**Kick-off: jetpack flight simulator**

Science halls and arcades want a ride that no home console can offer. We'll build a jetpack flight simulator on a six-axis motion platform. The visitor stands strapped in, wears a headset and steers by hand. It must look like a flying backpack with a ducted fan at each side; the fans are only for show. We expect to sell 30 a year.

- Riders weigh up to 100 kg. We'd like to admit people up to 1.75 m tall.
- From its middle position it moves at least 120 mm each way along every axis and 12 degrees about each, one at a time, and rises at 200 mm/s. Rides follow one another all day, without daily greasing.
- Ceilings are 2.7 m. ISO 13854 applies: 120 mm for an arm above the machine, 50 mm for toes.
- The base fits within 2.7 x 2.7 m and weighs at most 500 kg without the rider. Halls won't let us drill their floors.
- Visitors and cleaners will step anywhere on the base: allow 100 kg on one foot.
- The supply is a three-phase 230/400 V, 20 A outlet; the connected load is 2.7 kW.
- The site fences the ride. Its gate has a two-contact switch with a four-pole M12 plug. The graphics computer stands at the operator's bench.
- After a stop or a power cut, the operator must bring the rider down within a minute.

Parts and labour should stay under 20,000 euros.

We're exhibit builders with a metal and plastics shop. Nobody here laminates glass fibre, and our tumbler for breaking edges takes nothing over 300 mm long.

---

**What the rider asks of the legs**

I start with what moves: a 100 kg rider and, by my estimate, 110 kg of frame, body, cage and rods. Stacked slides and gimbals would give six axes, but each stage carries all those above it and the stack eats height under a 2.7 m ceiling. Six legs between a fixed base and a moving frame share the load and use the same parts, so I draw one leg and build 180 a year.

The leg could be a crank and rod or a screw. A crank with 250 mm of travel has a 125 mm arm. I estimate 2 kN on one leg in a hard manoeuvre, so it needs 2,000 x 0.125 = 250 N m, a 66:1 reducer on a motor that peaks at 3.8 N m. A ball screw of 5 mm lead needs 2,000 x 0.005 / (2π x 0.9) = 1.8 N m with no reducer. The screw wins.

The feet lie in three pairs on a circle of 1,320 mm and the heads in three pairs on one of 1,033 mm. Parked, a leg leans 36 degrees. The mean load is then 210 x 9.81 / 6 / cos 36° = 425 N. A 400 W servo motor with 1.27 N m rated gives 1.27 x 2π x 0.9 / 0.005 = 1.44 kN continuously and 4.3 kN at peak. At 3,000 rpm the rod moves at 250 mm/s.

From mid-stroke, 120 mm of heave takes about 105 mm of leg and 12 degrees of pitch about 92 mm. A 220 mm stroke would just do. I take 250 mm, so that motions can be combined; 300 mm would lift the hoop to within 104 mm of the ceiling, less than an arm needs. The piston is 98 mm long and so ends the stroke there.

Ready-made electric cylinders would be the dearest thing on the parts list, so the cost aim has me build the legs around a 50 mm square aluminium cylinder profile, honed to 40 mm. The motor stands in line below it, between a foot plate and a housing joined by four pillars, so there is no belt between brake and screw. A key on the piston stops the rod turning. Limit switches act 4 mm past each end of the stroke, and 12 mm elastic buffers wait 10 mm past it.

Each leg has a universal joint of milled steel at either end. All-day running without daily greasing rules out plain steel pivots, so every pin runs in PTFE-lined flanged bushes. At peak thrust the 8 mm cross pin sees 4,300 / 2 / 50 = 43 N/mm² in shear and about 2,150 x 6.5 / 50 = 280 N/mm² in bending, and its two bushes 4,300 / (2 x 8 x 5.5) = 49 N/mm². They press out when worn; the pin's fatigue life is still to be worked out.

**A base that isn't bolted down**

Six levelling feet stand on a radius of 1,040 mm, so the tipping edge lies 900 mm out. With 500 kg in all, the base resists 500 x 9.81 x 0.9 = 4.4 kN m. The moving 210 kg, at about 1.6 m when fully raised, would need 13 m/s² sideways to tip it. The legs can push harder, so the controller must cap the acceleration, which isn't in the model yet. Kept well below that figure, the ride needs no anchors against tipping; whether it slides is to be tested.

The frame is 80 x 40 x 3 box tube under a 6 mm steel deck in two halves. A 10 mm deck would add over 90 kg and use up the mass allowance. The halves are far too long for the tumbler, so a router gives their edges a 0.3 mm chamfer. The ducts' 494 mm vanes and 442 mm spokes, the belly plate and the apron need one too, not drawn so far.

**Carrying the rider**

A horseshoe and a rear boom of 50 x 50 x 4 tube join the three head clevises, and a spine rises behind the rider. His weight acts about 285 mm ahead of the spine's middle: 981 x 0.285 = 280 N m, or about 30 N/mm² in the tube. S355 leaves static room for the manoeuvres but doesn't help the welds against fatigue, which I have yet to calculate. The cage is welded from 22 x 3 mm tube and held to the spine by eight M8 screws, countersunk behind the rider's back. The footplate is 5 mm folded steel on four M10 screws, with its top 418 mm above the floor.

**Skins at thirty a year**

Injection moulds would never pay at this volume, and we can't laminate. The surround is thermoformed from 5 mm ABS in eight segments. Opposite segments are formed alike, so four moulds serve. Sheet that thin won't carry a visitor, so 22 mm plywood treads on turned posts lie under it. The longest span, 455 mm in a corner tread, sees 9 N/mm² if only a 150 mm strip works. The plinth in the middle has a 6 mm aluminium plate on ten posts: across 430 mm, a 200 mm strip sees 88 N/mm².

The body and the mock ducts are deep hollow shapes. I have them rotationally moulded in PA6, which takes gloss paint. PA6 swells in damp air, so the body's screws clamp sleeves in oversize holes and it can creep 4 mm each way. The ducts likewise slide on sleeves.

**Toes, arms and the way down**

The strokes can tilt the platform further than I want. The safety controller therefore reads all six legs and stops any pose where they stray from their mean by more than 85 mm, as a standard deviation. Pitch of 15 degrees needs about 82.

I estimate that the legs then pass a 300 mm shoe by 125 mm, with its heel at the plate's rear edge. Outside that limit a shoe further forward could be touched. So a toe guard of 4 mm steel, welded to the footplate, stops every shoe 300 mm ahead of that edge. It is 60 mm high and no wider than the heels' edge, so the legs pass it by about 125 - 4 = 121 mm. A foot lifted over it can still get further forward; that stays open, and calls for a higher guard or foot straps. The toes depend on the monitored limit, and the guard's gap to legs on their buffers is still to be worked out. The duct cradles are kept narrow to clear the rear legs; even with legs on their buffers I expect about 10 mm there.

Six drives sit under the plinth, two on each phase. On a single phase they would draw 6 x 2.8 = 16.8 A rated; spread out, each phase carries 5.6 A. Two fans blow the warm air out of the plinth's rear flanks. The gate switch and the pendant's stop button go to two-channel safety inputs.

After a power cut, a key held on the pendant feeds the drives from a 24 V battery through an inverter. At 10 mm/s the full stroke takes 25 s, and evening the legs first brings it to about 30 s. At 8.2 A that is 0.07 Ah of 1.5 Ah.

**Cables, assembly and service**

A leg's five cables are clipped at its foot plate, hang in a loop and pass through a grommet into trays in the frame. They are laid before the deck goes on. Three more leads climb one rear leg and cross to the platform in corrugated conduit.

Legs are built on the bench, pinned to their feet and joined in pairs by the head clevises. The upper frame, with the body on it, comes down on three flat faces and their dowels, and six M8 screws go in from below. Cage, footplate and ducts follow. For service, four screws free the plinth, the headset's link box and the amplifier drop out from below, and a plug in each barrel lets a needle grease the screw.

**Check against the brief**

- Travel: met, at 140 mm and 15 degrees on any one axis from mid-stroke.
- Rise at 200 mm/s: met. The slowest place is the top, at 250 / 0.89 = 281 mm/s.
- 100 kg rider: met at rest. The legs have the thrust, and the hoop's two tubes alone would see 981 x 198 / (2 x 753) = 129 N/mm² where they reach the back plate, and yield at 355. The 2 kN manoeuvre is to be tested, once the fatigue of the cage's welds has been calculated.
- 1.75 m rider: not shown yet. The hoop's underside is 1,809 mm above the footplate, which leaves 59 for soles and headset strap. The upper strap loops lie, by my estimate, 150 mm below such a rider's shoulders, so how the harness holds him is to be tested. The top rung's underside is lower than his crown, at 1,703 mm, and the rung stands 54 mm ahead of those at his back, so whether his head clears it is to be tested too. If either fails, the loops or the rung must move up.
- Ceiling: met. Fully raised, the hoop reaches 2,540 mm and leaves 160. Even with the buffers squeezed flat, 160 - (10 + 12) / 0.89 = 135 is left, and an arm needs 120, so levelling may raise the base by 15 at most.
- Toes: to be tested, and only as safe as the monitored limit.
- Base: met, at 2.21 x 2.43 m, undrilled.
- Mass: about 400 kg by estimate; to be weighed.
- Stepping on the base: to be tested. The strips above are lightly stressed, but some treads' corners overhang their posts by over 100 mm; if those give, they need posts of their own.
- Connected load: 6 x 400 + 240 = 2,640 W rated, before losses; to be metered. The losses will exceed the 60 W left, so the controller must cap the motors' joint power, say at 1,800 W; the program has no such cap so far. If motors and drives lose a fifth of what they take, that would make 1,800 / 0.8 + 240 = 2,490 W. Lifting at full speed takes only 6 x 425 x 0.25 / 0.9 = 708 W.
- Greasing: no daily point. The screws' grease interval and the bushes' wear are to be tested.
- Supply, gate plug and bench computer: met; each has its own socket at the rear, and the busiest phase takes 2 x 8.5 + 1.2 = 18.2 A at peak, of 20.
- Rider down in a minute: to be tested; 30 s by the working above.
- Cost: not costed; it needs a priced parts list and shop hours before release. The shop-built legs, four surround moulds and plain tube frames serve it.

design.py (build123d, millimetres) builds the pieces and their assembly, and ends with product, the parts list, where each made piece names the folder of its shop programs. Its other words: bodies: what moves as one, the first standing still; joins: how the copies of a body hold; joints: a tree, each at 0 in the pose drawn; loops: pins that close a linkage; couples: gears, screws, belts and cables; cables: drawn only; order: each copy with the way it comes from, and how far; show: about six seconds of the product at work; carries: the load of its use; yearly: how many are made in a year; spec: the ratings, loads, sizes and flows of such a product; drives: what moves each axis; tools: tool points with their payload. Part 1 of 5:

FILE: design.py
import functools
import math
import statistics
from typing import NamedTuple

from build123d import *


UP, DOWN, RIGHT, LEFT, BACK, FRONT = (0, 0, 1), (0, 0, -1), (1, 0, 0), (-1, 0, 0), (0, 1, 0), (0, -1, 0)
ON_BASE = (Align.CENTER, Align.CENTER, Align.MIN)
SIDES, STATIONS = (1, -1), (0, 120, 240)
PITCH = {2.5: 0.45, 3: 0.5, 4: 0.7, 5: 0.8, 6: 1, 8: 1.25, 10: 1.5, 12: 1.75}
CLEAR = {3: 3.4, 4: 4.5, 5: 5.5, 6: 6.6, 8: 9, 10: 11}
LEAD_IN = 0.5
EDGE_BREAK = 0.3  # on cut edges that a hand meets
SINK_D = {CLEAR[6]: 13.5, CLEAR[8]: 18}  # countersinks for ISO 10642 M6 and M8


class Holes(NamedTuple):
    """Holes of one size: kind is drill, ream, tap, sink (countersunk for ISO 10642) or lead (a bore's lead-in, depth deep); they start at their places."""
    kind: str
    d: float
    depth: float
    places: list
    along: tuple = DOWN
    blind: bool = False


def corners(x, y, z):
    return [(x, y, z), (-x, y, z), (-x, -y, z), (x, -y, z)]


def polar(radius, angle):
    return radius * math.cos(math.radians(angle)), radius * math.sin(math.radians(angle))


# ---- The six legs' places: a foot station lies at -y and a head station at +y; the others are turned from them
FOOT_R, FOOT_GAP, FOOT_Z = 655, 85, 145
HEAD_R, HEAD_GAP, HEAD_Z = 515, 42, 820
LEG_LENGTH, STROKE = 836, 250
LIMIT_GAP, OVERRUN = 4, 10  # past each end of the stroke: to where the limit switch acts, and to the buffer
SPREAD = 85  # the most that the six strokes may stray from their mean, as a standard deviation
LEG_CLOCK = 30  # the barrel is turned by this on its foot fork, to face outward
FOOT = Vector(FOOT_GAP, -FOOT_R)
LEG_PLAN = Vector(-HEAD_GAP, -HEAD_R).rotate(Axis.Z, 60) - FOOT
LEG_OUT = math.hypot(LEG_PLAN.length, HEAD_Z - FOOT_Z) - LEG_LENGTH  # how far the rods stand out when parked

# ---- Base frame and deck
LEVELLER_FLATS, LEVELLER_H, LEVELLER_R, LEVELLER_STUD = 46, 5, 1040, 30  # a flat spanner, slid along the floor under the skirt, turns a foot by its hexagon pad
BEAM_W, BEAM_H, BEAM_WALL, BEAM_R, SHORT_BEAM = 80, 40, 3, 680, 300
LONG_BEAM_R = SHORT_BEAM / 2 * math.cos(math.radians(30)) + BEAM_R / 2
LONG_BEAM = 2 * BEAM_R * math.cos(math.radians(30)) - SHORT_BEAM / 2
SHORT_OUTRIGGER, LONG_OUTRIGGER = 370, 620
BOSS_D, BOSS_EDGE, BOSS_MOUTH = 24, BEAM_WALL, 1  # a boss is welded through both walls
LIFT_LUG, LIFT_LUG_R, LIFT_ANGLES = (64, 32, 8), 1072, (30, 150, 210, 330)  # width, eye and thickness; with the side segments off, four slings lift the machine
RIVET_NUT_D, RIVET_NUT_L = 9, 14  # blind rivet nut M6
BEAM_TOP = LEVELLER_H + BEAM_H
DECK_OVAL, DECK_T = (940, 1080, 850), 6  # half width, half length and end radius
DECK_Z = BEAM_TOP + DECK_T
DECK_SCREW_X, DECK_SCREW_R, DECK_HOLE_D = 300, 700, 7.5  # the frame is drilled for them after welding
BEAM_DUCT_X, BEAM_DUCT_D, BEAM_DUCT_BORE = 90, 24, 19
TRAY_T, TRAY_TOP, TRAY_CORNER = 1.5, LEVELLER_H + 2 * BEAM_WALL, 12  # trays close the frame under the cables
TRAY_VENT_D, TRAY_VENT_R, TRAY_VENT_STEP, TRAY_VENTS = 50, 385, 80, 6  # a row along each front beam lets air in and water out
REAR_TRAY = (440, 110, 10)  # length, width and lip
GUIDE_BORE, GUIDE_WALL, GUIDE_W, GUIDE_FOOT, GUIDE_R = 26, 1, 12, 28, 480  # cable guides in the trays; a leg's own stands at that radius
TRUNK_X, TRUNK_Y, REAR_GUIDE_Y = 20, (120, -120), (730, 385)  # the other guides
DECK_SLOT, GROMMET_AT, GROMMET_D, GROMMET_BORE = (70, 540), (48, -565), 36, 26
PAD_T, PAD_GAP = 20, 8
PAD_OUTLINE = [(60, -742), (125, -670), (125, -615), (-125, -615), (-125, -670), (-60, -742)]
FRAME_EARTH_Y = 600  # the frame's earth screw, in the side of the rear outrigger
PANEL_Y, PANEL_W, PANEL_H, PANEL_FOOT, PANEL_T, PANEL_SCREW_X = 1015, 368, 145, 44, 3, (50, 130)  # it stands behind a window in the rear step
PANEL_SOCKETS, SOCKET_Z, PANEL_GROMMET = (40, 85, 130), 115, (120, 900)  # stop circuit, network and video
GATE_SOCKET_D, GATE_SOCKET_L, GATE_SOCKET_Z = 12, 20, 160  # M12 x 1 to IEC 61076-2-101, above the stop socket, for the switch on the barrier's gate
BOX, BOX_AT, BOX_WALL, BOX_POST = (170, 150, 76), (-99, 133), 3, (77, 67)  # the mains box on the panel, with 25 or more before each terminal
BOX_RAIL, BOX_SWITCH, BOX_INLET = (-37, 2, 76), (45, 25), (45, -38)  # from the box's middle; the gland lies behind the inlet

# ---- Shroud and plinth: outlines of the quarter at +x, +y, each as its top and its lower edge
SHROUD_WALL, SHROUD_EDGE, SHROUD_DRAFT, SEAM = 5, 9, 1.2, 1
SKIRT_GAP = 2  # left by the trim, so that even the deepest segment seats on its tread, clear of the deck
HIGH_Z, LOW_Z, PLINTH_Z = 260, 236, 200
STEP_HALF, STEP_INNER, STEP_OUTER, STEP_CROWN = 216, (815, 806), (1048, 1212), 6
JOINT_LINE = ((630, 450), (968, 716))  # where a corner segment meets a side segment
CORNER_INNER = ((742, 733), ((477, 583), (471, 576)), (630, 622))
CORNER_OUTER = ((1055, 1212), ((330, 1040), (345, 1200)), ((606, 868), (650, 1000)), (880, 968))
SIDE_INNER, SIDE_OUTER = ((668, 660), (722, 713)), ((868, 964), (955, 1105))
PLINTH_OVAL, PLINTH_DRAFT = (252, 430, 200), 3
TREAD_T, TREAD_PLAY, TREAD_EDGE, TREAD_CORNER = 22, 2, 3, 8  # a plywood tread under each segment's top carries whoever steps on it
CORNER_POSTS = ((262, 770), (262, 1005), (580, 815), (635, 510), (750, 600))
SIDE_POSTS, STEP_POSTS = ((715, 440), (820, 470), (760, 150), (905, 150)), ((170, 850), (170, 985))
PLINTH_POST, PLINTH_PROPS, PLINTH_PLATE_T = (86, 266), ((60, 392), (215, 0)), 6  # a plate under the plinth's top, and the posts that only prop it
POST_D = 20
SKIRT_SCREWS, SKIRT_SCREW = (0.22, 0.78), (3.5, 25)  # shares of a segment's inner edge, where it is screwed to its tread
WINDOW_HALF, WINDOW_SPAN = 190, (64, 222)  # in the rear step's skirt: its half width and the heights of its edges

# ---- Universal joints: the trunnion lies along y, the cross pin along x
BLOCK, BLOCK_H, JOINT_W, EAR_GAP, EAR_R = 23, 20, 40, 25.2, 10
TRUNNION_D, CROSS_PIN_D, PIN_PLAY, TRUNNION_HEAD = 12, 8, 0.03, (16, 3, 13)  # the head's diameter, height and flats
BUSH_T, EAR_BUSH, PIN_BUSH = 1, (TRUNNION_D, 7, 20), (CROSS_PIN_D, 5.5, 15)  # PTFE-lined flanged bushes to ISO 3547: bore, length and flange
BUSH_CHAMFER = 1  # on a bush's seat, to clear the radius under its flange (ISO 3547: R 1 at most)
FORK_L, FORK_THROAT, FORK_DOWEL_X = 50, 23, 14
STEM_LEAN, CLEVIS_FILLET = 30, 9
FOOT_CLEVIS_H, FOOT_CLEVIS_FLANGE, FOOT_CLEVIS_ENDS, FOOT_CLEVIS_THROAT = FOOT_Z - BEAM_TOP - PAD_T, 16, (-82, 30), 32
FOOT_CLEVIS_SCREWS, FOOT_CLEVIS_DOWELS = (-70, 17), (-42, -14)
HEAD_CLEVIS_HALF, HEAD_CLEVIS_THROAT, HEAD_CLEVIS_NOTCH, HEAD_SCREW_X, HEAD_DOWEL_X = 36, 39, 26, 7.5, 28  # the screws pass between the two cross pins
DOWEL_D, DOWEL_L = 6, 16

# ---- A leg: heights along it from the foot's centre; its front is -y
CAGE_W, CAGE_D, CAGE_CORNER, FOOT_PLATE_T = 72, 86, 8, 14
CLIP_R, CLIP_T, CLIP_W, CLIP_Z, CLIP_SCREW_X = 8, 1, 9, 5, 14  # it closes on a leg's five cables, at the foot plate
PILLAR_X, PILLAR_Y, PILLAR_D, PILLAR_STUD = 28, 35, 8, 10
MOTOR_Z, MOTOR_W, MOTOR_L, MOTOR_FLANGE = 212, 60, 134, 7
MOTOR_PILOT, MOTOR_PCD, MOTOR_SHAFT = 50, 70, (14, 30)  # flange of a 60 mm servo motor
MOTOR_HOLE = MOTOR_PCD / math.sqrt(8)
PLUG, PLUG_Z = (20, 13, 18), (102, 178)
PILLAR_L = MOTOR_Z - FORK_L - FOOT_PLATE_T
LANTERN_FLANGE, LANTERN_H, HOUSING_W, HOUSING_H, HOUSING_CORNER, SPIGOT_H = 22, 52, 54, 38, 8.5, 4
COUPLING_D, COUPLING_L, COUPLING_Z, COUPLING_ROOM = 30, 35, 222, 34
COUPLING_HUB, CLAMP_X, CLAMP_SEAT = 11, 10.2, 5
WINDOW_D, COVER_Z, COVER, COVER_SCREW = 9, 38, (48, 26, 1.5), (11, -8)  # the window lies on the axis of the coupling's upper screw
BEARING_BORE, BEARING_D, BEARING_W, BEARING_SPLIT, SHOULDER_D = 12, 32, 10, 19, 26  # 7201, a pair matched back to back
HOUSING_Z = MOTOR_Z + LANTERN_H
BEARING_Z, BARREL_Z = HOUSING_Z + SPIGOT_H, HOUSING_Z + HOUSING_H
BREATHER_Z = 31
BEARING_NIP = 0.7  # the motor housing stands off by this, so that its spigot clamps even the narrowest rings (ISO 492: 0.5 less a matched pair)
BARREL_W, BARREL_L, BARREL_BORE, BARREL_CORNER, PORT = 50, 446, 40, 6.5, 18.5  # a cylinder profile, its bore honed to H9
KEYWAY_W, KEYWAY_R, SWITCH_SLOT = 6.2, 22.5, (4.4, 6.4, 2.8)  # the slot's mouth, floor and depth
SLOT_LIP = 0.4  # the radius on the lips of a switch slot
SPIGOT_D = BARREL_BORE - 0.2
NOSE_Z, NOSE_H, NOSE_SPIGOT, BUSH_D, WIPER_D, WIPER_H = BARREL_Z + BARREL_L, 18, 8, 34, 38, 6
BUFFER_D, BUFFER_T, BUFFER_BORES = 38, 12, (20, 32)
SCREW_D, SCREW_LEAD, SCREW_Z0, SCREW_Z1, JOURNAL_D, STEADY_L = 16, 5, 244, 710, 10, 12
STEADY_CLIP, STEADY_CLIP_Z = (8, 16, 1), SCREW_Z1 + STEADY_L + 0.1  # DIN 6799 8: groove, outside and thickness
NUT_Z, NUT_D, NUT_L, NUT_NOSE, PISTON_THREAD, FINE_PITCH = BARREL_Z + SPIGOT_H + BUFFER_T + OVERRUN, 32, 42, 14, 26, 1.5
PISTON_Z, PISTON_D = NUT_Z + NUT_L, 39.6
PISTON_L = NOSE_Z - NOSE_SPIGOT - BUFFER_T - OVERRUN - STROKE - PISTON_Z
NUT_SCREW, NUT_SCREW_Z, GREASE_Z = (5, 6), 7, NUT_Z + NUT_L / 2  # with the rod out, a needle greases the screw through the barrel's back
BAND_Z, BAND_W, BAND_SEAT = 24, 9.7, 36.9
KEY, KEY_Z, KEY_SEAT, MAGNET_Z, MAGNET_SEAT = (6, 18, 5), 12, 17.2, 9, 16.6
ROD_D, ROD_BORE, ROD_STUD, SWIVEL_THREAD = 30, 20, 20, 24
ROD_GROUND = ROD_D - 0.06  # f7 under 0.015 of chrome
SWIVEL_D, SWIVEL_L, SWIVEL_FLANGE, SWIVEL_PLAY, SHIM = 12, 25, 6, 0.02, (18, 0.5)  # on a shoulder screw ISO 7379; the shim is picked for the end play
ROD_Z = PISTON_Z + PISTON_L
ROD_L = LEG_LENGTH - FORK_L - BUSH_T - SWIVEL_FLANGE - ROD_Z
SWITCH_L, SWITCH_REACH = 26, 13  # a switch acts at 3 mT, with the magnet that far from its middle
SWITCH_LEAD_Y = (-7, -10)
TIE_Z, TIE_W, TIE_T, TIE_HEAD, TIE_TAIL = (310, 570), 4.8, 1, 6, 24  # ties hold the switches' leads to each barrel
LOOM_TIE_Z, LOOM_CORES = (400, 530, 610), (6, 5, 4)  # the cockpit's three leads climb one barrel side by side
ANCHOR_W, ANCHOR_T, NOSE_ANCHOR_Y, NOSE_ANCHOR_Z, ANCHOR_SCREW_Y = 34, 3, -44, 6, 9  # their conduit ends on a plate at the nose and a lug under the belly
MOTOR_TORQUE, MOTOR_RPM, SCREW_EFFICIENCY = (1.27, 3.8), 3000, 0.9

# ---- Upper frame
FRAME_TUBE, FRAME_WALL, FRAME_Z, FRAME_TIP_Y, BOOM_END = 50, 4, 895, -315, 570
HEAD_PAD = (76, 48, 12)
HEAD_CLEVIS_H = FRAME_Z - HEAD_PAD[2] - HEAD_Z
SPINE_Y, SPINE_TOP, SPINE_PLATE, SPINE_PLATE_Z = 252, 1420, (130, 230, 12), 1295
BELLY_T, BELLY_HALF, BELLY_END, BELLY_CORNER, BELLY_FRONT_R, BELLY_WINDOW = 6, 246, 645, 70, 422, (150, 150)
BODY_SCREWS = ((230, 420), (230, 540))
SADDLE, SADDLE_POST, SADDLE_SCREW_X = (104, 32, BELLY_T), (42, 12, 12), 37  # a saddle under the horseshoe holds each arm of the body
BODY_SLEEVE_D, BODY_WASHER, BODY_FLOAT = 8, (30, 1.5, 2), 4  # the screws clamp the sleeves, and the body can swell by 0.8%; a washer's diameter, steel and facing
BODY_HOLE_D, BODY_SLEEVE_L = BODY_SLEEVE_D + 2 * BODY_FLOAT, BELLY_T + BODY_WASHER[2]
BELLY_ANCHOR = (125, 635, 850)
UNIT, UNIT_AT, UNIT_FLANGE, UNIT_PLAY = (80, 130, 36), (150, 520), 2, 2  # hub and amplifier are changed from below, through windows
APRON_Y, APRON_T, APRON_FLANGE, APRON_SCREW_X = 425, 2, 36, 60
APRON_OUTLINE = [(106, 768), (112, 836), (140, 838), (203, 854)]

YOKE_Y, YOKE_R, ARM_W, ARM_ROOT = -200, 442, 112, 42  # the horseshoe's centre, radius and width, and the angle at which an arm leaves the tower
TOWER_Y0, TOWER_Y1, TOWER_HALF, TOWER_Z = 224, 640, 244, 1100  # front, back and half width at that height
TOWER_LEAN, TOWER_CORNER, ARM_RISE = 1.5, 70, 3
BODY_WALL, FAIRING_STEPS = 5, 3
# height on the arm and in the middle, reach along the horseshoe in degrees, inner and outer edge drawn in by, share of the tower's outline, size of that outline
BODY_ROWS = [(800, 800, 111.7, -1, -1, 0, 1), (880, 870, 111.5, 0, 0, 0, 1), (945, 925, 111.3, 1, 1, 0, 1), (985, 955, 111, 2, 2, 0, 1), (1016, 975, 109.5, 4, 7, 0, 1),
             (1020, 990, 103, 15, 20, 0, 1), (1021, 1005, 91, 22, 27, 0, 1), (1022, 1020, 79, 29, 33, 0, 1), (1025, 1040, 67, 36, 39, 0.03, 1), (1040, 1065, 59, 41, 44, 0.22, 1),
             (1090, 1110, 55, 43, 46, 0.62, 1), (1165, 1170, 54, 43, 46, 0.9, 1), *((z, z, 54, 43, 46, 1, 1) for z in (1260, 1360, 1450, 1520, 1580, 1640, 1705)),
             (1765, 1765, 54, 43, 46, 1, 0.96), (1820, 1820, 54, 43, 46, 1, 0.79), (1862, 1862, 54, 43, 46, 1, 0.44), (1869, 1869, 54, 43, 46, 1, 0.18)]  # the last is a flat to stand on
BODY_BANDS = (0, 12, 13, 21, 22)  # the rows between which it is lofted
HEAD_RECESS = (1517, 75, 120, 66, 28)  # its lowest point, the rise of its edge at its half width, that half width, the height of its slope, its depth
RIM = [(-400, 858), (-290, 858), (-215, 877), (-100, 888), (20, FRAME_Z), (700, FRAME_Z)]  # the lower edge, from the side
FLOOR_SLOT, FLOOR_POCKET, FLOOR_TIP_Y, FLOOR_HALF, FLOOR_END, FLOOR_CORNER = 58, (84, 165), -351, 220, 622, 70  # the opening in its floor
RIM_ROUND, FLOOR_CUT = 10, 8
NECK_Z = 1130  # where the tower is butt-welded to the yoke
TONGUE, TONGUE_Y, TONGUE_STEP = (30, 30, 3), 430, 70  # two on each wall of the yoke centre the tower, whose rim is clamped and glued to them, flush
HEADSET_AT, HEADSET_D, HEADSET_L, HEADSET_GRIP = (0, 184.5, 954), 20, 20, 6.2  # a panel socket
BUCKLE_SOCKET_D, BUCKLE_SOCKET_R, BUCKLE_SOCKET_TURN, BUCKLE_SOCKET_GRIP = 12, 384.8, -4, 5.6  # a smaller one beside it, turned about the horseshoe's centre
SCOOP_Y, SCOOP_OUT, SCOOP_WALL, SCOOP_ROUND, SCOOP_GAP = 345, 86, 4.2, 40, 0.5
SCOOP_ROOT, SCOOP_CROWN = (185, -25, 445), (115, 12, 245)  # length, foot and top, where it meets the tower and on its outer face
BAFFLE_Y, BAFFLE_T, BAFFLE_SCREWS, SLAT_Z, SLAT_T = 55, 12, (110, 280), 79, 8
CLEAT, CLEAT_TAP_X, CLEAT_SCREWS = (20, 200, 12), 12, (135, 255)  # a bar on the tower, to which the baffle is screwed through the scoop's mouth
SPEAKER_AT, SPEAKER_D, SPEAKER_HOLE, STICK_LEAD_AT = (36, 36), 50, 45, (30, 200)
SCOOP_LEAD_AT = (90, 130)  # where the leads enter the tower

# ---- Ducts
DUCT_X, DUCT_Y, DUCT_Z, DUCT_H, DUCT_WALL = 564, 360, 865, 198, 3  # their place in depth, clear of the legs
DUCT_R, DUCT_FOOT_R, DUCT_BORE_R, DUCT_BAND = 256, 246, 222, 70
DUCT_DRAFT = 2  # the bore widens downward, as it shrinks onto the mould's core
SPOKE_Z, SPOKE_H, SPOKE_T, SPOKE_SCREWS = 890, 40, 12, (10, 30)
DUCT_SLEEVE_D, DUCT_SLEEVE_WALL, DUCT_PLAY = 12, 2.5, 1  # the screws clamp the sleeves; the ring slides on them as it swells with heat
HANGER_R = DUCT_FOOT_R + DUCT_PLAY
HUB_R, HUB_TOP, HUB_NOSE, HUB_WALL, HUB_SCREW_X = 78, 1155, 105, 5, 45
VANE_Z, VANE_H, VANE_T, VANE_STEP = 722, 86, 2, 40
SPOKE_SLOT, VANE_SLOT = SPOKE_T + 0.3, VANE_T + 0.6  # where they cross; a vane's takes the thickest sheet
HANGER_T, HANGER_W, HANGER_TOP, HANGER_TIP, HANGER_SHOULDER, HANGER_ROUND, CHEEK_W = 3, 66, 932, 708, 746, 10, 104  # the cheeks' width, clear of the rear legs
KEEL_LUG, KEEL_LUG_Z, KEEL_SCREWS = (12, 44), 812, (-10, 10)  # a square bar at each end of the keel vane takes a hanger's lower screws
DUCT_ARM, DUCT_ARM_X, DUCT_ARM_SCREWS, DUCT_ARM_SINK, ROOT_CHEEK_T = (50, 20), 5, (60, 215), 6, 10

# ---- Cage: corners of the tubes' centre lines on the right side
TUBE_D, TUBE_WALL, TUBE_BEND, RAIL_BEND, NOTCH_D, NOTCH_BACK = 22, 3, 70, 600, 22.2, 6
CAGE_Y, CAGE_HALF, CAGE_FOOT_Z, HOOP_FOOT_X, RAIL_FOOT_X = 190, 128, 452, 157, 203
CAGE_FOOT_Y = -70  # the cage's foot lies where no leg can reach it
HOOP = [(HOOP_FOOT_X, CAGE_FOOT_Y, CAGE_FOOT_Z), (HOOP_FOOT_X, CAGE_FOOT_Y, 545), (154, 96, 945), (CAGE_HALF, CAGE_Y, 1100), (CAGE_HALF, CAGE_Y, 1950), (CAGE_HALF, 105, 2238)]
HIP_Z, RUNG_Z, RAIL_TOP_Z = 980, (1137, 1485, 1680, 2132), 2084
RAIL = [(240, 150, 1920), (307, 70, 1380), (303, -35, 840), (RAIL_FOOT_X, CAGE_FOOT_Y, 500), (RAIL_FOOT_X, CAGE_FOOT_Y, CAGE_FOOT_Z)]
GUARD_Z, GUARD, GUARD_BAR_Y = (1580, 1028), [(334, -250, 1440), (339, -265, 1128)], -110
BACK_PLATE_T, BACK_SCREWS, SLEEVE_D, SLEEVE_WALL = 10, ((50, 1383), (29, 1336), (29, 1278), (29, 1205)), 16, 3
LOOP_D, LOOP_W, LOOP_H, LOOP_BEND, LOOP_X, LOOP_Z = 8, 66, 16, 12, 60, 1234
WEBBING, WEBBING_ROLL, BUCKLE, SHOULDER_STRAP_X = (38, 1.5), 28, (60, 50, 14), 92  # the harness is stowed against the back plate, with 410 of each strap rolled up
ARMREST, ARMREST_X, ARMREST_Y, ARMREST_Z, ARMREST_CAP = (100, 130, 60, 4), 209, -185, 1330, 3  # it ends ahead of the rider's hips
BRACKET_T, BRACKET_Z = 8, (1255, 1335)
STICK_Y, STICK_FLANGE, STICK_SCREW, STICK_HOLE, STICK_D, STICK_H = 52, 72, 28, 42, 28, 142
STICK_LEAD_D, STICK_LEAD_BEND, STICK_TIE_Z = 4, 25, 1295  # a tie holds each stick's lead to the side rail
CUSHION = (90, 34, 8)
SHOE_T, SHOE_OUTLINE = 10, [(114, -118), (221, -118), (221, -48), (152, 62), (114, 62)]
SHOE_SCREWS = ((129, -100), (129, 40))
FOOTPLATE_Z, FOOTPLATE_W, FOOTPLATE_Y, FOOTPLATE_T, FOOTPLATE_LIP = 418, 296, (-128, 112), 5, 46
HEEL_W, HEEL_Y = 224, 56  # from there it narrows to the heels' edge, clear of the rear legs
SPACER_D, SPACER_WALL = 20, 4
TOE_GUARD, TOE_GUARD_Y, TOE_GUARD_CORNER = (HEEL_W, 100, 60, 4), FOOTPLATE_Y[1] - 300, 10  # length, foot, height and thickness; it stops a 300 mm shoe with its heel at the plate's rear edge

# ---- Electrics under the plinth
DRIVE, DRIVE_X, DRIVE_STEP, DRIVE_Z, DRIVE_SCREW_Y = (130, 150, 40), 185, 158, 60, 60
RACK_L, RACK_H, RACK_FOOT, RACK_T, RACK_SCREW_Y = 470, 52, 32, 2, 200
RAIL_W, RAIL_H, MODULE_D = 35, 7.5, 90  # top-hat rail EN 60715
MAINS_RAIL, LOGIC_RAIL = (0, 326, 270), (82, -326, 92)  # middle and length
PARK_RAIL, RACK_EAR_W = (DRIVE_STEP / 2, 93, 80), 70  # it stands upright on the ear of the left rack
MODULES = {"Breaker": (72, 90), "Line filter": (45, 90), "Contactor": (36, 68), "Terminal block": (36, 45), "Power supply": (40, 110), "Battery unit": (50, 110),
           "Fuse block": (24, 68), "Inverter": (40, 110), "Safety controller": (45, 110), "Controller": (45, 110)}  # width and height
BOARD, BOARD_AT, BOARD_HOLE, STANDOFF_H = (150, 96, 1.6), (-42, -330), (70, 43), 10
CHANNEL_X, BRAKE_PLUG_Y, SWITCH_PLUG_Y, RIBBON_AT, FEED_AT = (-55, -35, -15, 5, 25, 45), 38, (-6, -16), (-5, -39), (66, 22)  # the board's sockets, a column for each leg
DRIVE_PLUG, DRIVE_PLUG_Y = (6, 24, 16), {"mains": -58, "motor": -29, "encoder": 0, "bus": 29, "safety": 58}
TERMINAL_Y, TERMINAL_DROP, EARTH_AT = 34, 18, ((61, 252), (-52, 252))  # each half of the deck has its own earth screw
FAN_W, FAN_H, FAN_HOLE, FAN_SCREW, GUARD_T = 80, 25, 76, 35.75, 1.6  # the room's air comes in by the deck's slot, passes the drives and is blown out of the plinth's rear flanks
FAN_ANGLE, FAN_Z = 22, 146  # round the flank's centre, and above the floor


# ================================================================ Features that many pieces share

def cut(*groups):
    """Cuts holes in the part being built; a blind thread has its core hole three pitches deeper."""
    tools = []
    for h in groups:
        for mouth in (Plane(Vector(p), z_dir=h.along) for p in h.places):
            tools.append(Solid.make_cone(h.d / 2 + h.depth, h.d / 2 - h.depth, 2 * h.depth, mouth) if h.kind == "lead" else Solid.make_cylinder(h.d / 2, h.depth, mouth))
            if h.kind == "tap" and h.blind:
                tools.append(Solid.make_cylinder((h.d - PITCH[h.d]) / 2, h.depth + 3 * PITCH[h.d], mouth))
            if h.kind == "sink":
                tools.append(Solid.make_cone(SINK_D[h.d] / 2, h.d / 2, (SINK_D[h.d] - h.d) / 2, mouth))
    if tools:
        add(tools, mode=Mode.SUBTRACT)


def lead_ins(h, size=LEAD_IN):
    """Chamfers at both mouths of a through hole."""
    along = Vector(h.along)
    return Holes("lead", h.d, size, h.places, h.along), Holes("lead", h.d, size, [tuple(Vector(p) + along * h.depth) for p in h.places], tuple(-along))


def outline(points, plane=Plane.XY):
    with BuildSketch(plane) as sketch:
        with BuildLine():
            Polyline(*points, close=True)
        make_face()
    return sketch.sketch


def turned(profile, *holes):
    """A round piece from its (radius, z) profile."""
    with BuildPart() as part:
        revolve(outline(profile, Plane.XZ), Axis.Z)
        cut(*holes)
    return part.part


def ring_profile(bore, d, h, edge=0):
    a, b = bore / 2, d / 2
    if not edge:
        return [(a, 0), (b, 0), (b, h), (a, h)]
    return [(a + edge, 0), (b - edge, 0), (b, edge), (b, h - edge), (b - edge, h), (a + edge, h), (a, h - edge), (a, edge)]


def stud_profile(d, length, pitch):
    """A threaded end below z = 0, from its tip to the shoulder, with its lead-in and relief."""
    core = d / 2 - round(0.75 * pitch, 1)
    return [(core, -length), (d / 2, -length + d / 2 - core), (d / 2, -2 * pitch), (core, -2 * pitch), (core, 0)]


def plate(face, thickness, *holes):
    with BuildPart() as part:
        extrude(face, thickness, dir=UP)
        cut(*holes)
    return part.part


def rounded_face(w, h, r, *round_holes):
    with BuildSketch() as sketch:
        RectangleRounded(w, h, r)
        for d, places in round_holes:
            with Locations(*places):
                Circle(d / 2, mode=Mode.SUBTRACT)
    return sketch.sketch


def box_section(w, h, wall, plane):
    with BuildSketch(plane) as sketch:
        RectangleRounded(w, h, 2 * wall)
        RectangleRounded(w - 2 * wall, h - 2 * wall, wall, mode=Mode.SUBTRACT)
    return sketch.sketch


def box_tube(w, h, wall, start, end, *holes, mitre=0):
    """Box tube along x, w wide along y; a mitre shortens its +y side at both ends."""
    slant = math.tan(math.radians(mitre)) * w
    with BuildPart() as part:
        extrude(box_section(w, h, wall, Plane.YZ.offset(start - slant)), end - start + 2 * slant)
        if mitre:
            extrude(outline([(start - slant, -w), (end + slant, -w), (end - slant, w), (start + slant, w)]), h, both=True, mode=Mode.INTERSECT)
        cut(*holes)
    return part.part


def folded(section, radius, thickness, length):
    """Sheet folded about x: section is the centre line in y and z."""
    with BuildPart() as part:
        with BuildSketch(Plane.YZ):
            with BuildLine():
                FilletPolyline(*section, radius=radius + thickness / 2)
                offset(amount=thickness / 2, side=Side.BOTH)
            make_face()
            for end, before in ((section[0], section[1]), (section[-1], section[-2])):
                way = (Vector(end) - Vector(before)).normalized()
                with Locations(Vector(end) + way * thickness):
                    Rectangle(2 * thickness, 2 * thickness, mode=Mode.SUBTRACT)
        extrude(amount=length / 2, both=True)
    return part.part


def bracket(length, foot, high, thickness, *holes):
    """An angle of sheet along x, with its foot toward -y and its wall behind y = 0."""
    with BuildPart() as part:
        add(folded([(-foot, thickness / 2), (thickness / 2, thickness / 2), (thickness / 2, high)], thickness, thickness, length))
        cut(*holes)
    return part.part


def bent_path(points, radii):
    """Straights and arcs through the corners of a centre line."""
    points, edges = [Vector(p) for p in points], []
    here = points[0]
    for before, corner, after, radius in zip(points, points[1:], points[2:], radii):
        a, b = (corner - before).normalized(), (after - corner).normalized()
        back = radius * math.tan(math.radians(a.get_angle(b)) / 2)
        edges += [Edge.make_line(here, corner - a * back), Edge.make_tangent_arc(corner - a * back, a, corner + b * back)]
        here = corner + b * back
    return Wire([*edges, Edge.make_line(here, points[-1])])


class Bent(NamedTuple):
    """A round tube or wire, with the notches that seat it on other tubes."""
    points: list
    radii: tuple = ()
    notches: tuple = ()
    d: float = TUBE_D
    wall: float = TUBE_WALL


def bent(tube):
    path = bent_path(tube.points, tube.radii)
    with BuildPart() as part:
        with BuildSketch(Plane(Vector(tube.points[0]), z_dir=Vector(tube.points[1]) - Vector(tube.points[0]))):
            Circle(tube.d / 2)
            if tube.wall:
                Circle(tube.d / 2 - tube.wall, mode=Mode.SUBTRACT)
        sweep(path=path)
        cut(*tube.notches)
    return part.part


# ================================================================ Base

def foot_frame(side):
    """At a foot's centre, x toward where the leg leans."""
    return Plane((side * FOOT_GAP, -FOOT_R, FOOT_Z), x_dir=(side * LEG_PLAN.X, LEG_PLAN.Y, 0), z_dir=UP).location


def spot(place, *point):
    return (place * Pos(*point)).position


def way(place, direction):
    return spot(place, *direction) - place.position


def facing(at, z_dir, x_dir=None):
    return Plane(Vector(at), z_dir=Vector(z_dir), x_dir=x_dir and Vector(x_dir)).location


LONG_BEAM_HOLES = (Holes("drill", RIVET_NUT_D, BEAM_WALL + 2, [(s * DECK_SCREW_X, 0, BEAM_H / 2) for s in SIDES]),
                   Holes("drill", BEAM_DUCT_D, BEAM_W, [(s * BEAM_DUCT_X, BEAM_W / 2, 0) for s in SIDES], FRONT))
SHORT_BEAM_SPAN, LONG_BEAM_SPAN = (-SHORT_BEAM / 2, SHORT_BEAM / 2), (-LONG_BEAM / 2, LONG_BEAM / 2)
SHORT_OUTRIGGER_SPAN = (BEAM_R + BEAM_W / 2 - LEVELLER_R, BEAM_R + BEAM_W / 2 - LEVELLER_R + SHORT_OUTRIGGER)
LONG_OUTRIGGER_SPAN = (LONG_BEAM_R + BEAM_W / 2 - LEVELLER_R, LONG_BEAM_R + BEAM_W / 2 - LEVELLER_R + LONG_OUTRIGGER)
FOOT_HOLE = Holes("drill", BOSS_D + 0.2, BEAM_H, [(0, 0, BEAM_H / 2)])
OUTRIGGER_HOLES = (Holes("drill", RIVET_NUT_D, BEAM_WALL + 2, [(DECK_SCREW_R - LEVELLER_R, 0, BEAM_H / 2)]),
                   Holes("tap", 5, BEAM_WALL + 2, [(FRAME_EARTH_Y - LEVELLER_R, BEAM_W / 2, 0)], FRONT))
BOSS_TAP = Holes("tap", 12, BEAM_H, [(0, 0, 0)], UP)
BEAM, BEAM_MITRE = (BEAM_W, BEAM_H, BEAM_WALL), 30


def make_short_beam():
    return box_tube(*BEAM, *SHORT_BEAM_SPAN, mitre=BEAM_MITRE)


def make_long_beam():
    return box_tube(*BEAM, *LONG_BEAM_SPAN, *LONG_BEAM_HOLES, mitre=BEAM_MITRE)


def make_short_outrigger():
    return box_tube(*BEAM, *SHORT_OUTRIGGER_SPAN, FOOT_HOLE)


def make_long_outrigger():
    return box_tube(*BEAM, *LONG_OUTRIGGER_SPAN, FOOT_HOLE, *OUTRIGGER_HOLES)


def make_foot_boss():
    r, e = BOSS_D / 2, BOSS_EDGE
    return turned([(0, 0), (r - e, 0), (r, e), (r, BEAM_H - e), (r - e, BEAM_H), (0, BEAM_H)], BOSS_TAP, *lead_ins(BOSS_TAP, BOSS_MOUTH))


def lug_face(width, high, eye):
    """It stands on y = 0, and is round about its eye at that height."""
    with BuildSketch() as sketch:
        with BuildLine():
            Polyline((-width / 2, high), (-width / 2, 0), (width / 2, 0), (width / 2, high))
            CenterArc((0, high), width / 2, 0, 180)
        make_face()
        with Locations((0, high)):
            Circle(eye / 2, mode=Mode.SUBTRACT)
    return sketch.sketch


def lifting_lug_face():
    return lug_face(LIFT_LUG[0], LIFT_LUG[0] / 2, LIFT_LUG[1])


def make_lifting_lug():
    return plate(lifting_lug_face(), LIFT_LUG[2])


def tray_face():
    """The floor of the six beams' ring, its corners clear of their welds."""
    with BuildSketch() as sketch:
        RegularPolygon(LONG_BEAM_R - BEAM_W / 2, 3, major_radius=False, rotation=-90)
        RegularPolygon(BEAM_R - BEAM_W / 2, 3, major_radius=False, rotation=90, mode=Mode.INTERSECT)
        chamfer(sketch.vertices(), TRAY_CORNER)
        with Locations(*[Rot(0, 0, angle) * Pos(0, TRAY_VENT_R) for angle in STATIONS[1:]]):
            with GridLocations(TRAY_VENT_STEP, 0, TRAY_VENTS, 1):
                Circle(TRAY_VENT_D / 2, mode=Mode.SUBTRACT)
    return sketch.sketch


def make_main_tray():
    return plate(tray_face(), TRAY_T)


def make_rear_tray():
    return bracket(*REAR_TRAY, TRAY_T)


def clevis_places(xs, z):
    return [(p.X, p.Y + FOOT_R, z) for p in (spot(foot_frame(s), x, 0, 0) for s in SIDES for x in xs)]


PAD_HOLES = (Holes("tap", 10, PAD_T, clevis_places(FOOT_CLEVIS_SCREWS, PAD_T)), Holes("ream", DOWEL_D, PAD_T, clevis_places(FOOT_CLEVIS_DOWELS, PAD_T)))


def pad_face():
    with BuildSketch() as sketch:
        add(outline([(x, y + FOOT_R) for x, y in PAD_OUTLINE]))
        fillet(sketch.vertices(), 10)
    return sketch.sketch


def make_foot_pad():
    return plate(pad_face(), PAD_T, *PAD_HOLES)


POSTS = {name: list(dict.fromkeys(p for xy in places for p in corners(*xy, DECK_Z)))
         for name, places in (("Tall post", CORNER_POSTS), ("Low post", SIDE_POSTS + STEP_POSTS), ("Plinth post", (PLINTH_POST, *PLINTH_PROPS)))}
POST_L = {name: top - SHROUD_WALL - DECK_Z for name, top in zip(POSTS, (HIGH_Z - TREAD_T, LOW_Z - TREAD_T, PLINTH_Z - PLINTH_PLATE_T))}
POST_LIST = [(f"{name}-{k + 1}", p, POST_L[name]) for name in POSTS for k, p in enumerate(POSTS[name])]
TREAD_POSTS = POST_LIST[:-len(POSTS["Plinth post"])]
DECK_SCREWS = [spot(Rot(0, 0, a), s * DECK_SCREW_X, LONG_BEAM_R, DECK_Z) for a in STATIONS for s in SIDES] + [spot(Rot(0, 0, a), 0, DECK_SCREW_R, DECK_Z) for a in STATIONS[1:]]
GROMMETS = [spot(Rot(0, 0, a), s * GROMMET_AT[0], GROMMET_AT[1], DECK_Z) for a in STATIONS for s in (-1, 1)] + [Vector(s * PANEL_GROMMET[0], PANEL_GROMMET[1], DECK_Z) for s in SIDES]
RACK_SCREWS = corners(DRIVE_X - RACK_FOOT / 2, RACK_SCREW_Y, DECK_Z)
RAIL_SCREWS = [(x + s * (length / 2 - 15), y, DECK_Z) for x, y, length in (MAINS_RAIL, LOGIC_RAIL) for s in SIDES]
PARK_SCREWS = [(PARK_RAIL[0], 0, PARK_RAIL[1] + s * (PARK_RAIL[2] / 2 - 15)) for s in SIDES]
PANEL_SCREWS = [(s * x, PANEL_Y + PANEL_FOOT / 2, DECK_Z) for s in SIDES for x in PANEL_SCREW_X]
STANDOFFS = [(BOARD_AT[0] + x, BOARD_AT[1] + y, z) for x, y, z in corners(*BOARD_HOLE, DECK_Z)]


def deck_holes(side):
    sizes = ((5, [*RACK_SCREWS, *RAIL_SCREWS, *PANEL_SCREWS, *[(x, y, DECK_Z) for x, y in EARTH_AT]]), (3, STANDOFFS))
    return [*[Holes("tap", d, DECK_T, [(x, y, DECK_T) for x, y, _ in places if side * x > 0]) for d, places in sizes],
            Holes("sink", CLEAR[6], DECK_T, [(x, y, 0) for _, (x, y, _), _ in POST_LIST if side * x > 0], UP)]


def flank_radius(a, b, r):
    return ((b - r) ** 2 + a * a - r * r) / (2 * (a - r))


def oval(a, b, r, grow=0):
    """Four arcs, each as three points: a and b are its half axes, and r is the radius at its ends."""
    flank = flank_radius(a, b, r)
    x, y = polar(r + grow, math.degrees(math.atan2(b - r, flank - a)))
    p, q, s, t = [c[:2] for c in corners(x, y + b - r, 0)]
    return [(p, (0, b + grow), q), (q, (-a - grow, 0), s), (s, (0, -b - grow), t), (t, (a + grow, 0), p)]


def deck_face(side):
    with BuildSketch() as sketch:
        with BuildLine():
            for points in oval(*DECK_OVAL):
                ThreePointArc(*points)
        make_face()
        RectangleRounded(*DECK_SLOT, 20, mode=Mode.SUBTRACT)
        for angle in STATIONS:
            with Locations(Rot(0, 0, angle) * Pos(0, -FOOT_R)):
                add(pad_window(), mode=Mode.SUBTRACT)
        for d, places in ((DECK_HOLE_D, DECK_SCREWS), (GROMMET_D, GROMMETS)):
            with Locations(*[tuple(p)[:2] for p in places]):
                Circle(d / 2, mode=Mode.SUBTRACT)
        with Locations((side * (DECK_OVAL[0] + SEAM / 2), 0)):
            Rectangle(2 * DECK_OVAL[0], 3 * DECK_OVAL[1], mode=Mode.INTERSECT)
    return sketch.sketch


def pad_window():
    with BuildSketch() as sketch:
        add(pad_face())
        offset(amount=PAD_GAP)
    return sketch.sketch


def deck(side):
    with BuildPart() as part:
        extrude(deck_face(side), DECK_T, dir=UP)
        chamfer([e for e in part.edges().filter_by(Plane.XY) if not e.is_closed], EDGE_BREAK)
        cut(*deck_holes(side))
    return part.part


def make_right_deck():
    return deck(1)


def make_left_deck():
    return deck(-1)


SOCKET_D, SOCKET_L, RING_NUT_H, MAIN_SWITCH_D, GLAND_D = 24, 30, 4, 22, 20  # panel connectors with M24 x 1, a switch for a 22 mm hole, and a gland M20 x 1.5
BOX_SCREWS = [(BOX_RAIL[0] + s * (BOX_RAIL[2] / 2 - 15), BOX_RAIL[1]) for s in SIDES]


def behind_box(x, y):
    """A point of the mains box's back, on the panel's wall."""
    return x - BOX_AT[0], 0, BOX_AT[1] + y - DECK_Z


PANEL_HOLES = (Holes("drill", CLEAR[5], PANEL_T, [(x, PANEL_Y - y, PANEL_T) for x, y, _ in PANEL_SCREWS]),
               Holes("drill", SOCKET_D + 0.5, PANEL_T, [(-x, 0, SOCKET_Z - DECK_Z) for x in PANEL_SOCKETS], BACK), Holes("drill", GLAND_D + 0.5, PANEL_T, [behind_box(*BOX_INLET)], BACK),
               Holes("drill", GATE_SOCKET_D + 0.5, PANEL_T, [(-PANEL_SOCKETS[0], 0, GATE_SOCKET_Z - DECK_Z)], BACK))
PANEL_TAPS = Holes("tap", 5, PANEL_T, [behind_box(*p) for p in BOX_SCREWS], BACK)


def make_socket_panel():
    return bracket(PANEL_W, PANEL_FOOT, PANEL_H, PANEL_T, *PANEL_HOLES, PANEL_TAPS)


POST_EDGE, POST_TAP = 1, 14


def post(name):
    """Tapped at both ends, so that it stands either way up."""
    r, length = POST_D / 2, POST_L[name]
    return turned([(0, 0), (r - POST_EDGE, 0), (r, POST_EDGE), (r, length - POST_EDGE), (r - POST_EDGE, length), (0, length)],
                  Holes("tap", 6, POST_TAP, [(0, 0, 0)], UP, True), Holes("tap", 6, POST_TAP, [(0, 0, length)], DOWN, True))


def washer_face(bore, d):
    with BuildSketch() as sketch:
        Circle(d / 2)
        Circle(bore / 2, mode=Mode.SUBTRACT)
    return sketch.sketch


def make_tall_post():
    return post("Tall post")


def make_low_post():
    return post("Low post")


def make_plinth_post():
    return post("Plinth post")


def rack_holes():
    """In the foot, and in the wall."""
    return (Holes("drill", CLEAR[5], RACK_T, [(s * RACK_SCREW_Y, -RACK_FOOT / 2, RACK_T) for s in SIDES]),
            Holes("drill", CLEAR[4], RACK_T, [(k * DRIVE_STEP + s * DRIVE_SCREW_Y, 0, DRIVE_Z - DECK_Z + DRIVE[2] / 2) for k in (-1, 0, 1) for s in SIDES], BACK),
            Holes("drill", CLEAR[5], RACK_T, PARK_SCREWS, BACK))


def rack_ear():
    """On the wall, as x and height."""
    with BuildSketch() as sketch:
        with Locations((PARK_RAIL[0], RACK_H / 2)):
            RectangleRounded(RACK_EAR_W, PARK_RAIL[1] + (PARK_RAIL[2] - RACK_H) / 2, 6, align=(Align.CENTER, Align.MIN))
    return sketch.sketch


def make_drive_rack():
    with BuildPart() as part:
        add(bracket(RACK_L, RACK_FOOT, RACK_H, RACK_T))
        extrude(Plane.XZ * rack_ear(), -RACK_T)
        cut(*rack_holes())
    return part.part


def make_brake_board():
    return plate(rounded_face(*BOARD[:2], 3, (3.2, [p[:2] for p in corners(*BOARD_HOLE, 0)])), BOARD[2])


# ================================================================ Shroud and plinth

def on_joint(x, shift):
    """The point at x on the line between a corner and a side segment, moved along y."""
    (x0, y0), (x1, y1) = JOINT_LINE
    return x, y0 + (x - x0) * (y1 - y0) / (x1 - x0) + shift * math.hypot(x1 - x0, y1 - y0) / (x1 - x0)


def end_gap(level, top):
    return SEAM / 2 + (1 - level) * (top - DECK_Z) * math.tan(math.radians(SHROUD_DRAFT))

def plan(runs, z, inset):
    """A face at height z from runs of two points (a line) or three (an arc)."""
    with BuildSketch(Plane.XY.offset(z)) as sketch:
        with BuildLine():
            for run in runs:
                Line(*run) if len(run) == 2 else ThreePointArc(*run)
        make_face()
        if inset:
            offset(amount=-inset, kind=Kind.INTERSECTION)
    return sketch.sketch


def corner_plan(level):
    gap = end_gap(level, HIGH_Z)
    (a, m, d), (b, k, n, c) = [v[level] for v in CORNER_INNER], [v[level] for v in CORNER_OUTER]
    a, b, c, d = (STEP_HALF + gap, a), (STEP_HALF + gap, b), on_joint(c, gap), on_joint(d, gap)
    return [(a, m, d), (d, c), (c, n, k), (k, b), (b, a)]


def side_plan(level):
    (d, m), (c, n) = [v[level] for v in SIDE_INNER], [v[level] for v in SIDE_OUTER]
    c, d = on_joint(c, -end_gap(level, LOW_Z)), on_joint(d, -end_gap(level, LOW_Z))
    e, f = (c[0], -c[1]), (d[0], -d[1])
    return [(d, (m, 0), f), (f, e), (e, (n, 0), c), (c, d)]


def step_plan(level):
    x, y0, y1 = STEP_HALF - end_gap(level, LOW_Z), STEP_INNER[level], STEP_OUTER[level]
    return [((-x, y0), (x, y0)), ((x, y0), (x, y1)), ((x, y1), (0, y1 + STEP_CROWN), (-x, y1)), ((-x, y1), (-x, y0))]


def plinth_plan(level):
    return oval(*PLINTH_OVAL, level * (PLINTH_Z - DECK_Z) * math.tan(math.radians(PLINTH_DRAFT)))


@functools.cache
def segment_skin(runs, top, wall=0):
    """A segment as a solid block with rounded edges, standing on z = 0; with a wall, the room inside it, lowered so that the skirt keeps its thickness."""
    high = top - DECK_Z
    with BuildPart() as part:
        loft([plan(runs(1), -wall / 3, wall), plan(runs(0), high - wall / 3, wall)], ruled=True)
        if wall:
            split(bisect_by=Plane.XY.offset(high - wall), keep=Keep.BOTTOM)
        fillet([e for e in part.edges() if e.center().Z > (high - wall - 1 if runs is plinth_plan else 1)], SHROUD_EDGE - wall)
    return part.part


def segment(runs, top, *holes):
    with BuildPart() as part:
        add(segment_skin(runs, top))
        add(segment_skin(runs, top, SHROUD_WALL), mode=Mode.SUBTRACT)
        split(bisect_by=Plane.XY.offset(SKIRT_GAP))
        cut(*holes)
    return part.part


def skirt_screws(runs, top):
    """The places of the screws in a segment's inner skirt, with z out of it."""
    upper, lower = [Edge.make_line(*run) if len(run) == 2 else Edge.make_three_point_arc(*run) for run in (runs(0)[0], runs(1)[0])]
    places = []
    for share in SKIRT_SCREWS:
        a, b = upper @ share + Vector(0, 0, top - DECK_Z), lower @ share
        out = (upper % share).cross(a - b).normalized()
        places.append(facing(a + (b - a) * ((SHROUD_WALL + TREAD_T / 2) / a.Z), out * math.copysign(1, out.Z)))
    return places


def holes_at(places, d, depth, blind=False):
    """Along each place's -z, from just outside it."""
    return [Holes("drill", d, depth + 1, [spot(p, 0, 0, 1)], tuple(way(p, DOWN)), blind) for p in places]


def skirt_holes(runs, top):
    return holes_at(skirt_screws(runs, top), SKIRT_SCREW[0] + 0.5, SHROUD_WALL + 2)


def tread_pilots(runs, top):
    return holes_at([p * Pos(0, 0, -SHROUD_WALL) for p in skirt_screws(runs, top)], 2.5, SKIRT_SCREW[1] - SHROUD_WALL + 2, True)


def mirrored(holes):
    return [h._replace(places=[flip(p, -1) for p in h.places], along=tuple(flip(h.along, -1))) for h in holes]


def flip(vector, side):
    x, y, z = Vector(vector)
    return Vector(side * x, y, z)


SKIRT_LEAN = math.degrees(math.atan2(STEP_OUTER[1] - STEP_OUTER[0], LOW_Z - DECK_Z))
WINDOW_MIDDLE = sum(WINDOW_SPAN) / 2 - DECK_Z
WINDOW_PLACE = Pos(0, STEP_OUTER[1] + STEP_CROWN - WINDOW_MIDDLE * math.tan(math.radians(SKIRT_LEAN)), WINDOW_MIDDLE) * Rot(SKIRT_LEAN - 90, 0, 0)
WINDOW_DEPTH = SHROUD_WALL + STEP_CROWN
PLINTH_SCREWS = Holes("sink", CLEAR[6], SHROUD_WALL + 1, corners(*PLINTH_POST, PLINTH_Z - DECK_Z))
PLINTH_FLANK = flank_radius(*PLINTH_OVAL)
FAN_SAG = FAN_W ** 2 / 8 / PLINTH_FLANK + 0.1  # a fan's edges bear on the hollow flank


def fan_place(side):
    """On the plinth's flank, with z out of it."""
    x, y = polar(PLINTH_FLANK + (PLINTH_Z - FAN_Z) * math.tan(math.radians(PLINTH_DRAFT)), FAN_ANGLE)
    (out_x, out_y), rise = polar(1, FAN_ANGLE), math.tan(math.radians(PLINTH_DRAFT))
    return facing((side * (x + PLINTH_OVAL[0] - PLINTH_FLANK), y, FAN_Z - DECK_Z), (side * out_x, out_y, rise), (-out_y, side * out_x, 0))


FAN_SCREWS = [fan_place(s) * Pos(*p) for s in SIDES for p in corners(FAN_SCREW, FAN_SCREW, 0)]
FAN_HOLES = [*holes_at([fan_place(s) for s in SIDES], FAN_HOLE, SHROUD_WALL + 4), *holes_at(FAN_SCREWS, CLEAR[4], SHROUD_WALL + 4)]


@functools.cache
def make_right_corner():
    return segment(corner_plan, HIGH_Z, *skirt_holes(corner_plan, HIGH_Z))


def make_left_corner():
    return mirror(make_right_corner(), Plane.YZ)


def make_side_segment():
    return segment(side_plan, LOW_Z, *skirt_holes(side_plan, LOW_Z))


def make_front_step():
    return segment(step_plan, LOW_Z, *skirt_holes(step_plan, LOW_Z))


def window_face():
    return rounded_face(2 * WINDOW_HALF, (WINDOW_SPAN[1] - WINDOW_SPAN[0]) / math.cos(math.radians(SKIRT_LEAN)), 12)


def make_rear_step():
    with BuildPart() as part:
        add(make_front_step())
        extrude(WINDOW_PLACE * window_face(), WINDOW_DEPTH, both=True, mode=Mode.SUBTRACT)
    return part.part


def make_plinth():
    return segment(plinth_plan, PLINTH_Z, PLINTH_SCREWS, *FAN_HOLES)


def plinth_plate_face():
    with BuildSketch() as sketch:
        add(plan(plinth_plan(0), 0, SHROUD_EDGE + 1))
        with Locations(*corners(*PLINTH_POST, 0)):
            Circle(CLEAR[6] / 2, mode=Mode.SUBTRACT)
    return sketch.sketch


def make_plinth_plate():
    return plate(plinth_plate_face(), PLINTH_PLATE_T)


class Tread(NamedTuple):
    """It lies under a segment's top, with play all round but at the inner skirt."""
    runs: object
    top: float
    posts: list

    @property
    def z(self):
        return self.top - SHROUD_WALL - DECK_Z

    def face(self):
        with BuildSketch() as sketch:
            with Locations(sum((Vector(p) for p in self.posts), Vector()).normalized() * -TREAD_PLAY):
                add(plan(self.runs(0), 0, SHROUD_WALL + TREAD_PLAY))
            fillet(sketch.vertices(), TREAD_CORNER)
        return sketch.sketch

    def holes(self):
        return [Holes("sink", CLEAR[6], TREAD_T, [(x, y, self.z) for x, y in self.posts]), *tread_pilots(self.runs, self.top)]


CORNER_TREAD = Tread(corner_plan, HIGH_Z, CORNER_POSTS)
SIDE_TREAD = Tread(side_plan, LOW_Z, [(x, s * y) for x, y in SIDE_POSTS for s in SIDES])
STEP_TREAD = Tread(step_plan, LOW_Z, [(s * x, y) for x, y in STEP_POSTS for s in SIDES])


def tread(board):
    with BuildPart() as part:
        extrude(Pos(0, 0, board.z) * board.face(), TREAD_T, dir=DOWN)
        chamfer(part.edges().group_by(Axis.Z)[-1], TREAD_EDGE)
        cut(*board.holes())
    return part.part


def make_right_corner_tread():
    return tread(CORNER_TREAD)


def make_left_corner_tread():
    return mirror(make_right_corner_tread(), Plane.YZ)


def make_side_tread():
    return tread(SIDE_TREAD)


def make_step_tread():
    return tread(STEP_TREAD)


# ================================================================ Universal joints

def trunnion_hole(*xs):
    """The seat of the ears' bushes."""
    return Holes("ream", TRUNNION_D + 2 * BUSH_T, JOINT_W, [(x, -JOINT_W / 2, 0) for x in xs], BACK)


def ear_sides(x, lean):
    """Where the two sides of a stem leave an ear's round end, and the way along the stem."""
    along = Vector(*polar(1, lean))
    across = Vector(along.Y, -along.X) * EAR_R
    return Vector(x, 0) + across, Vector(x, 0) - along * EAR_R, Vector(x, 0) - across, along


def foot_clevis_face():
    a, tip, b, along = ear_sides(0, -90 - STEM_LEAN)
    (x0, x1), floor = FOOT_CLEVIS_ENDS, -FOOT_CLEVIS_H
    top = floor + FOOT_CLEVIS_FLANGE
    heel, knee = a + along * ((top - a.Y) / along.Y), b + along * ((-FOOT_CLEVIS_THROAT - b.Y) / along.Y)
    with BuildSketch() as sketch:
        with BuildLine():
            ThreePointArc(a, tip, b)
            Polyline(b, knee, (knee.X, top), (x1, top), (x1, floor), (x0, floor), (x0, top), heel, a)
        make_face()
        fillet([v for v in sketch.vertices() if x0 + 1 < v.X < x1 - 1 and v.Y < -2 * EAR_R], CLEVIS_FILLET)
    return sketch.sketch


FOOT_CLEVIS_HOLES = (Holes("drill", CLEAR[10], FOOT_CLEVIS_FLANGE, [(x, 0, -FOOT_CLEVIS_H) for x in FOOT_CLEVIS_SCREWS], UP),
                     Holes("ream", DOWEL_D, DOWEL_L / 2, [(x, 0, -FOOT_CLEVIS_H) for x in FOOT_CLEVIS_DOWELS], UP, True))


def clevis(face, throat, seats, *holes):
    with BuildPart() as part:
        extrude(Plane.XZ * face, JOINT_W / 2, both=True)
        with Locations((0, 0, throat / 2 - math.copysign(EAR_R, throat))):
            Box(300, EAR_GAP, abs(throat) + 2 * EAR_R, mode=Mode.SUBTRACT)
        cut(seats, *holes)
        cut(*[Holes("lead", seats.d, BUSH_CHAMFER, [(x, s * EAR_GAP / 2, z) for x, _, z in seats.places], (0, s, 0)) for s in SIDES])
    return part.part


def make_foot_clevis():
    return clevis(foot_clevis_face(), -FOOT_CLEVIS_THROAT, trunnion_hole(0), *FOOT_CLEVIS_HOLES)


def head_clevis_face():
    outer, tip, inner, along = ear_sides(HEAD_GAP, 90 + STEM_LEAN)
    shoulder, notch = outer + along * ((HEAD_CLEVIS_HALF - outer.X) / along.X), inner + along * ((HEAD_CLEVIS_NOTCH - inner.Y) / along.Y)
    with BuildSketch() as sketch:
        with BuildLine():
            Polyline((0, HEAD_CLEVIS_NOTCH), notch, inner)
            ThreePointArc(inner, tip, outer)
            Polyline(outer, shoulder, (HEAD_CLEVIS_HALF, HEAD_CLEVIS_H), (0, HEAD_CLEVIS_H))
            mirror(about=Plane.YZ)
        make_face()
        fillet([v for v in sketch.vertices() if abs(v.X) > 1 and EAR_R < v.Y < HEAD_CLEVIS_H - 1], CLEVIS_FILLET)
    return sketch.sketch


HEAD_CLEVIS_HOLES = (Holes("drill", CLEAR[8], HEAD_CLEVIS_H - HEAD_CLEVIS_THROAT, [(s * HEAD_SCREW_X, 0, HEAD_CLEVIS_H) for s in SIDES]),
                     Holes("ream", DOWEL_D, DOWEL_L / 2, [(s * HEAD_DOWEL_X, 0, HEAD_CLEVIS_H) for s in SIDES], DOWN, True))


def make_head_clevis():
    return clevis(head_clevis_face(), HEAD_CLEVIS_THROAT, trunnion_hole(HEAD_GAP, -HEAD_GAP), *HEAD_CLEVIS_HOLES)


FORK_PIN_HOLE = Holes("ream", CROSS_PIN_D, JOINT_W, [(JOINT_W / 2, 0, 0)], LEFT)
FORK_DOWEL_D = 5
FORK_HOLES = (Holes("tap", 10, 19, [(0, 0, FORK_L)], DOWN, True), Holes("ream", FORK_DOWEL_D, DOWEL_L / 2, [(FORK_DOWEL_X, 0, FORK_L)], DOWN, True))


def fork_face():
    with BuildSketch() as sketch:
        Circle(EAR_R)
        Rectangle(2 * EAR_R, FORK_L, align=(Align.CENTER, Align.MIN))
    return sketch.sketch


def make_fork():
    with BuildPart() as part:
        extrude(Plane.YZ * fork_face(), JOINT_W / 2, both=True)
        Box(EAR_GAP, 3 * EAR_R, 2 * FORK_THROAT, mode=Mode.SUBTRACT)
        cut(FORK_PIN_HOLE, *lead_ins(FORK_PIN_HOLE), *FORK_HOLES)
    return part.part


BLOCK_HOLES = (Holes("ream", TRUNNION_D, BLOCK, [(0, -BLOCK / 2, 0)], BACK), Holes("ream", CROSS_PIN_D + 2 * BUSH_T, BLOCK, [(BLOCK / 2, 0, 0)], LEFT))
BLOCK_LEADS = [lead for h, size in zip(BLOCK_HOLES, (LEAD_IN, BUSH_CHAMFER)) for lead in lead_ins(h, size)]
BLOCK_CORNER, BLOCK_EDGE = 1.5, 1


def make_cross_block():
    with BuildPart() as part:
        extrude(rounded_face(BLOCK, BLOCK, BLOCK_CORNER), BLOCK_H / 2, both=True)
        chamfer(part.edges().filter_by(Plane.XY), BLOCK_EDGE)
        cut(*BLOCK_HOLES, *BLOCK_LEADS)
    return part.part


# The cross pin passes through the trunnion and locks it in the block; the head stops it, and its flats lie along the cross hole
TRUNNION_R, TRUNNION_NECK = (TRUNNION_D - PIN_PLAY) / 2, JOINT_W / 2 + 0.4
TRUNNION_TOP, TRUNNION_RELIEF = TRUNNION_NECK + TRUNNION_HEAD[1], (1.5, 0.3)  # the relief's width and depth, for the grinding wheel
TRUNNION = [(0, -JOINT_W / 2), (TRUNNION_R - 2 * LEAD_IN, -JOINT_W / 2), (TRUNNION_R, 2 * LEAD_IN - JOINT_W / 2), (TRUNNION_R, TRUNNION_NECK - TRUNNION_RELIEF[0]),
            *[(TRUNNION_R - TRUNNION_RELIEF[1], z) for z in (TRUNNION_NECK - TRUNNION_RELIEF[0], TRUNNION_NECK)],
            (TRUNNION_HEAD[0] / 2, TRUNNION_NECK), (TRUNNION_HEAD[0] / 2, TRUNNION_TOP), (0, TRUNNION_TOP)]
TRUNNION_HOLE = Holes("drill", CROSS_PIN_D + 0.3, TRUNNION_D, [(TRUNNION_D / 2, 0, 0)], LEFT)
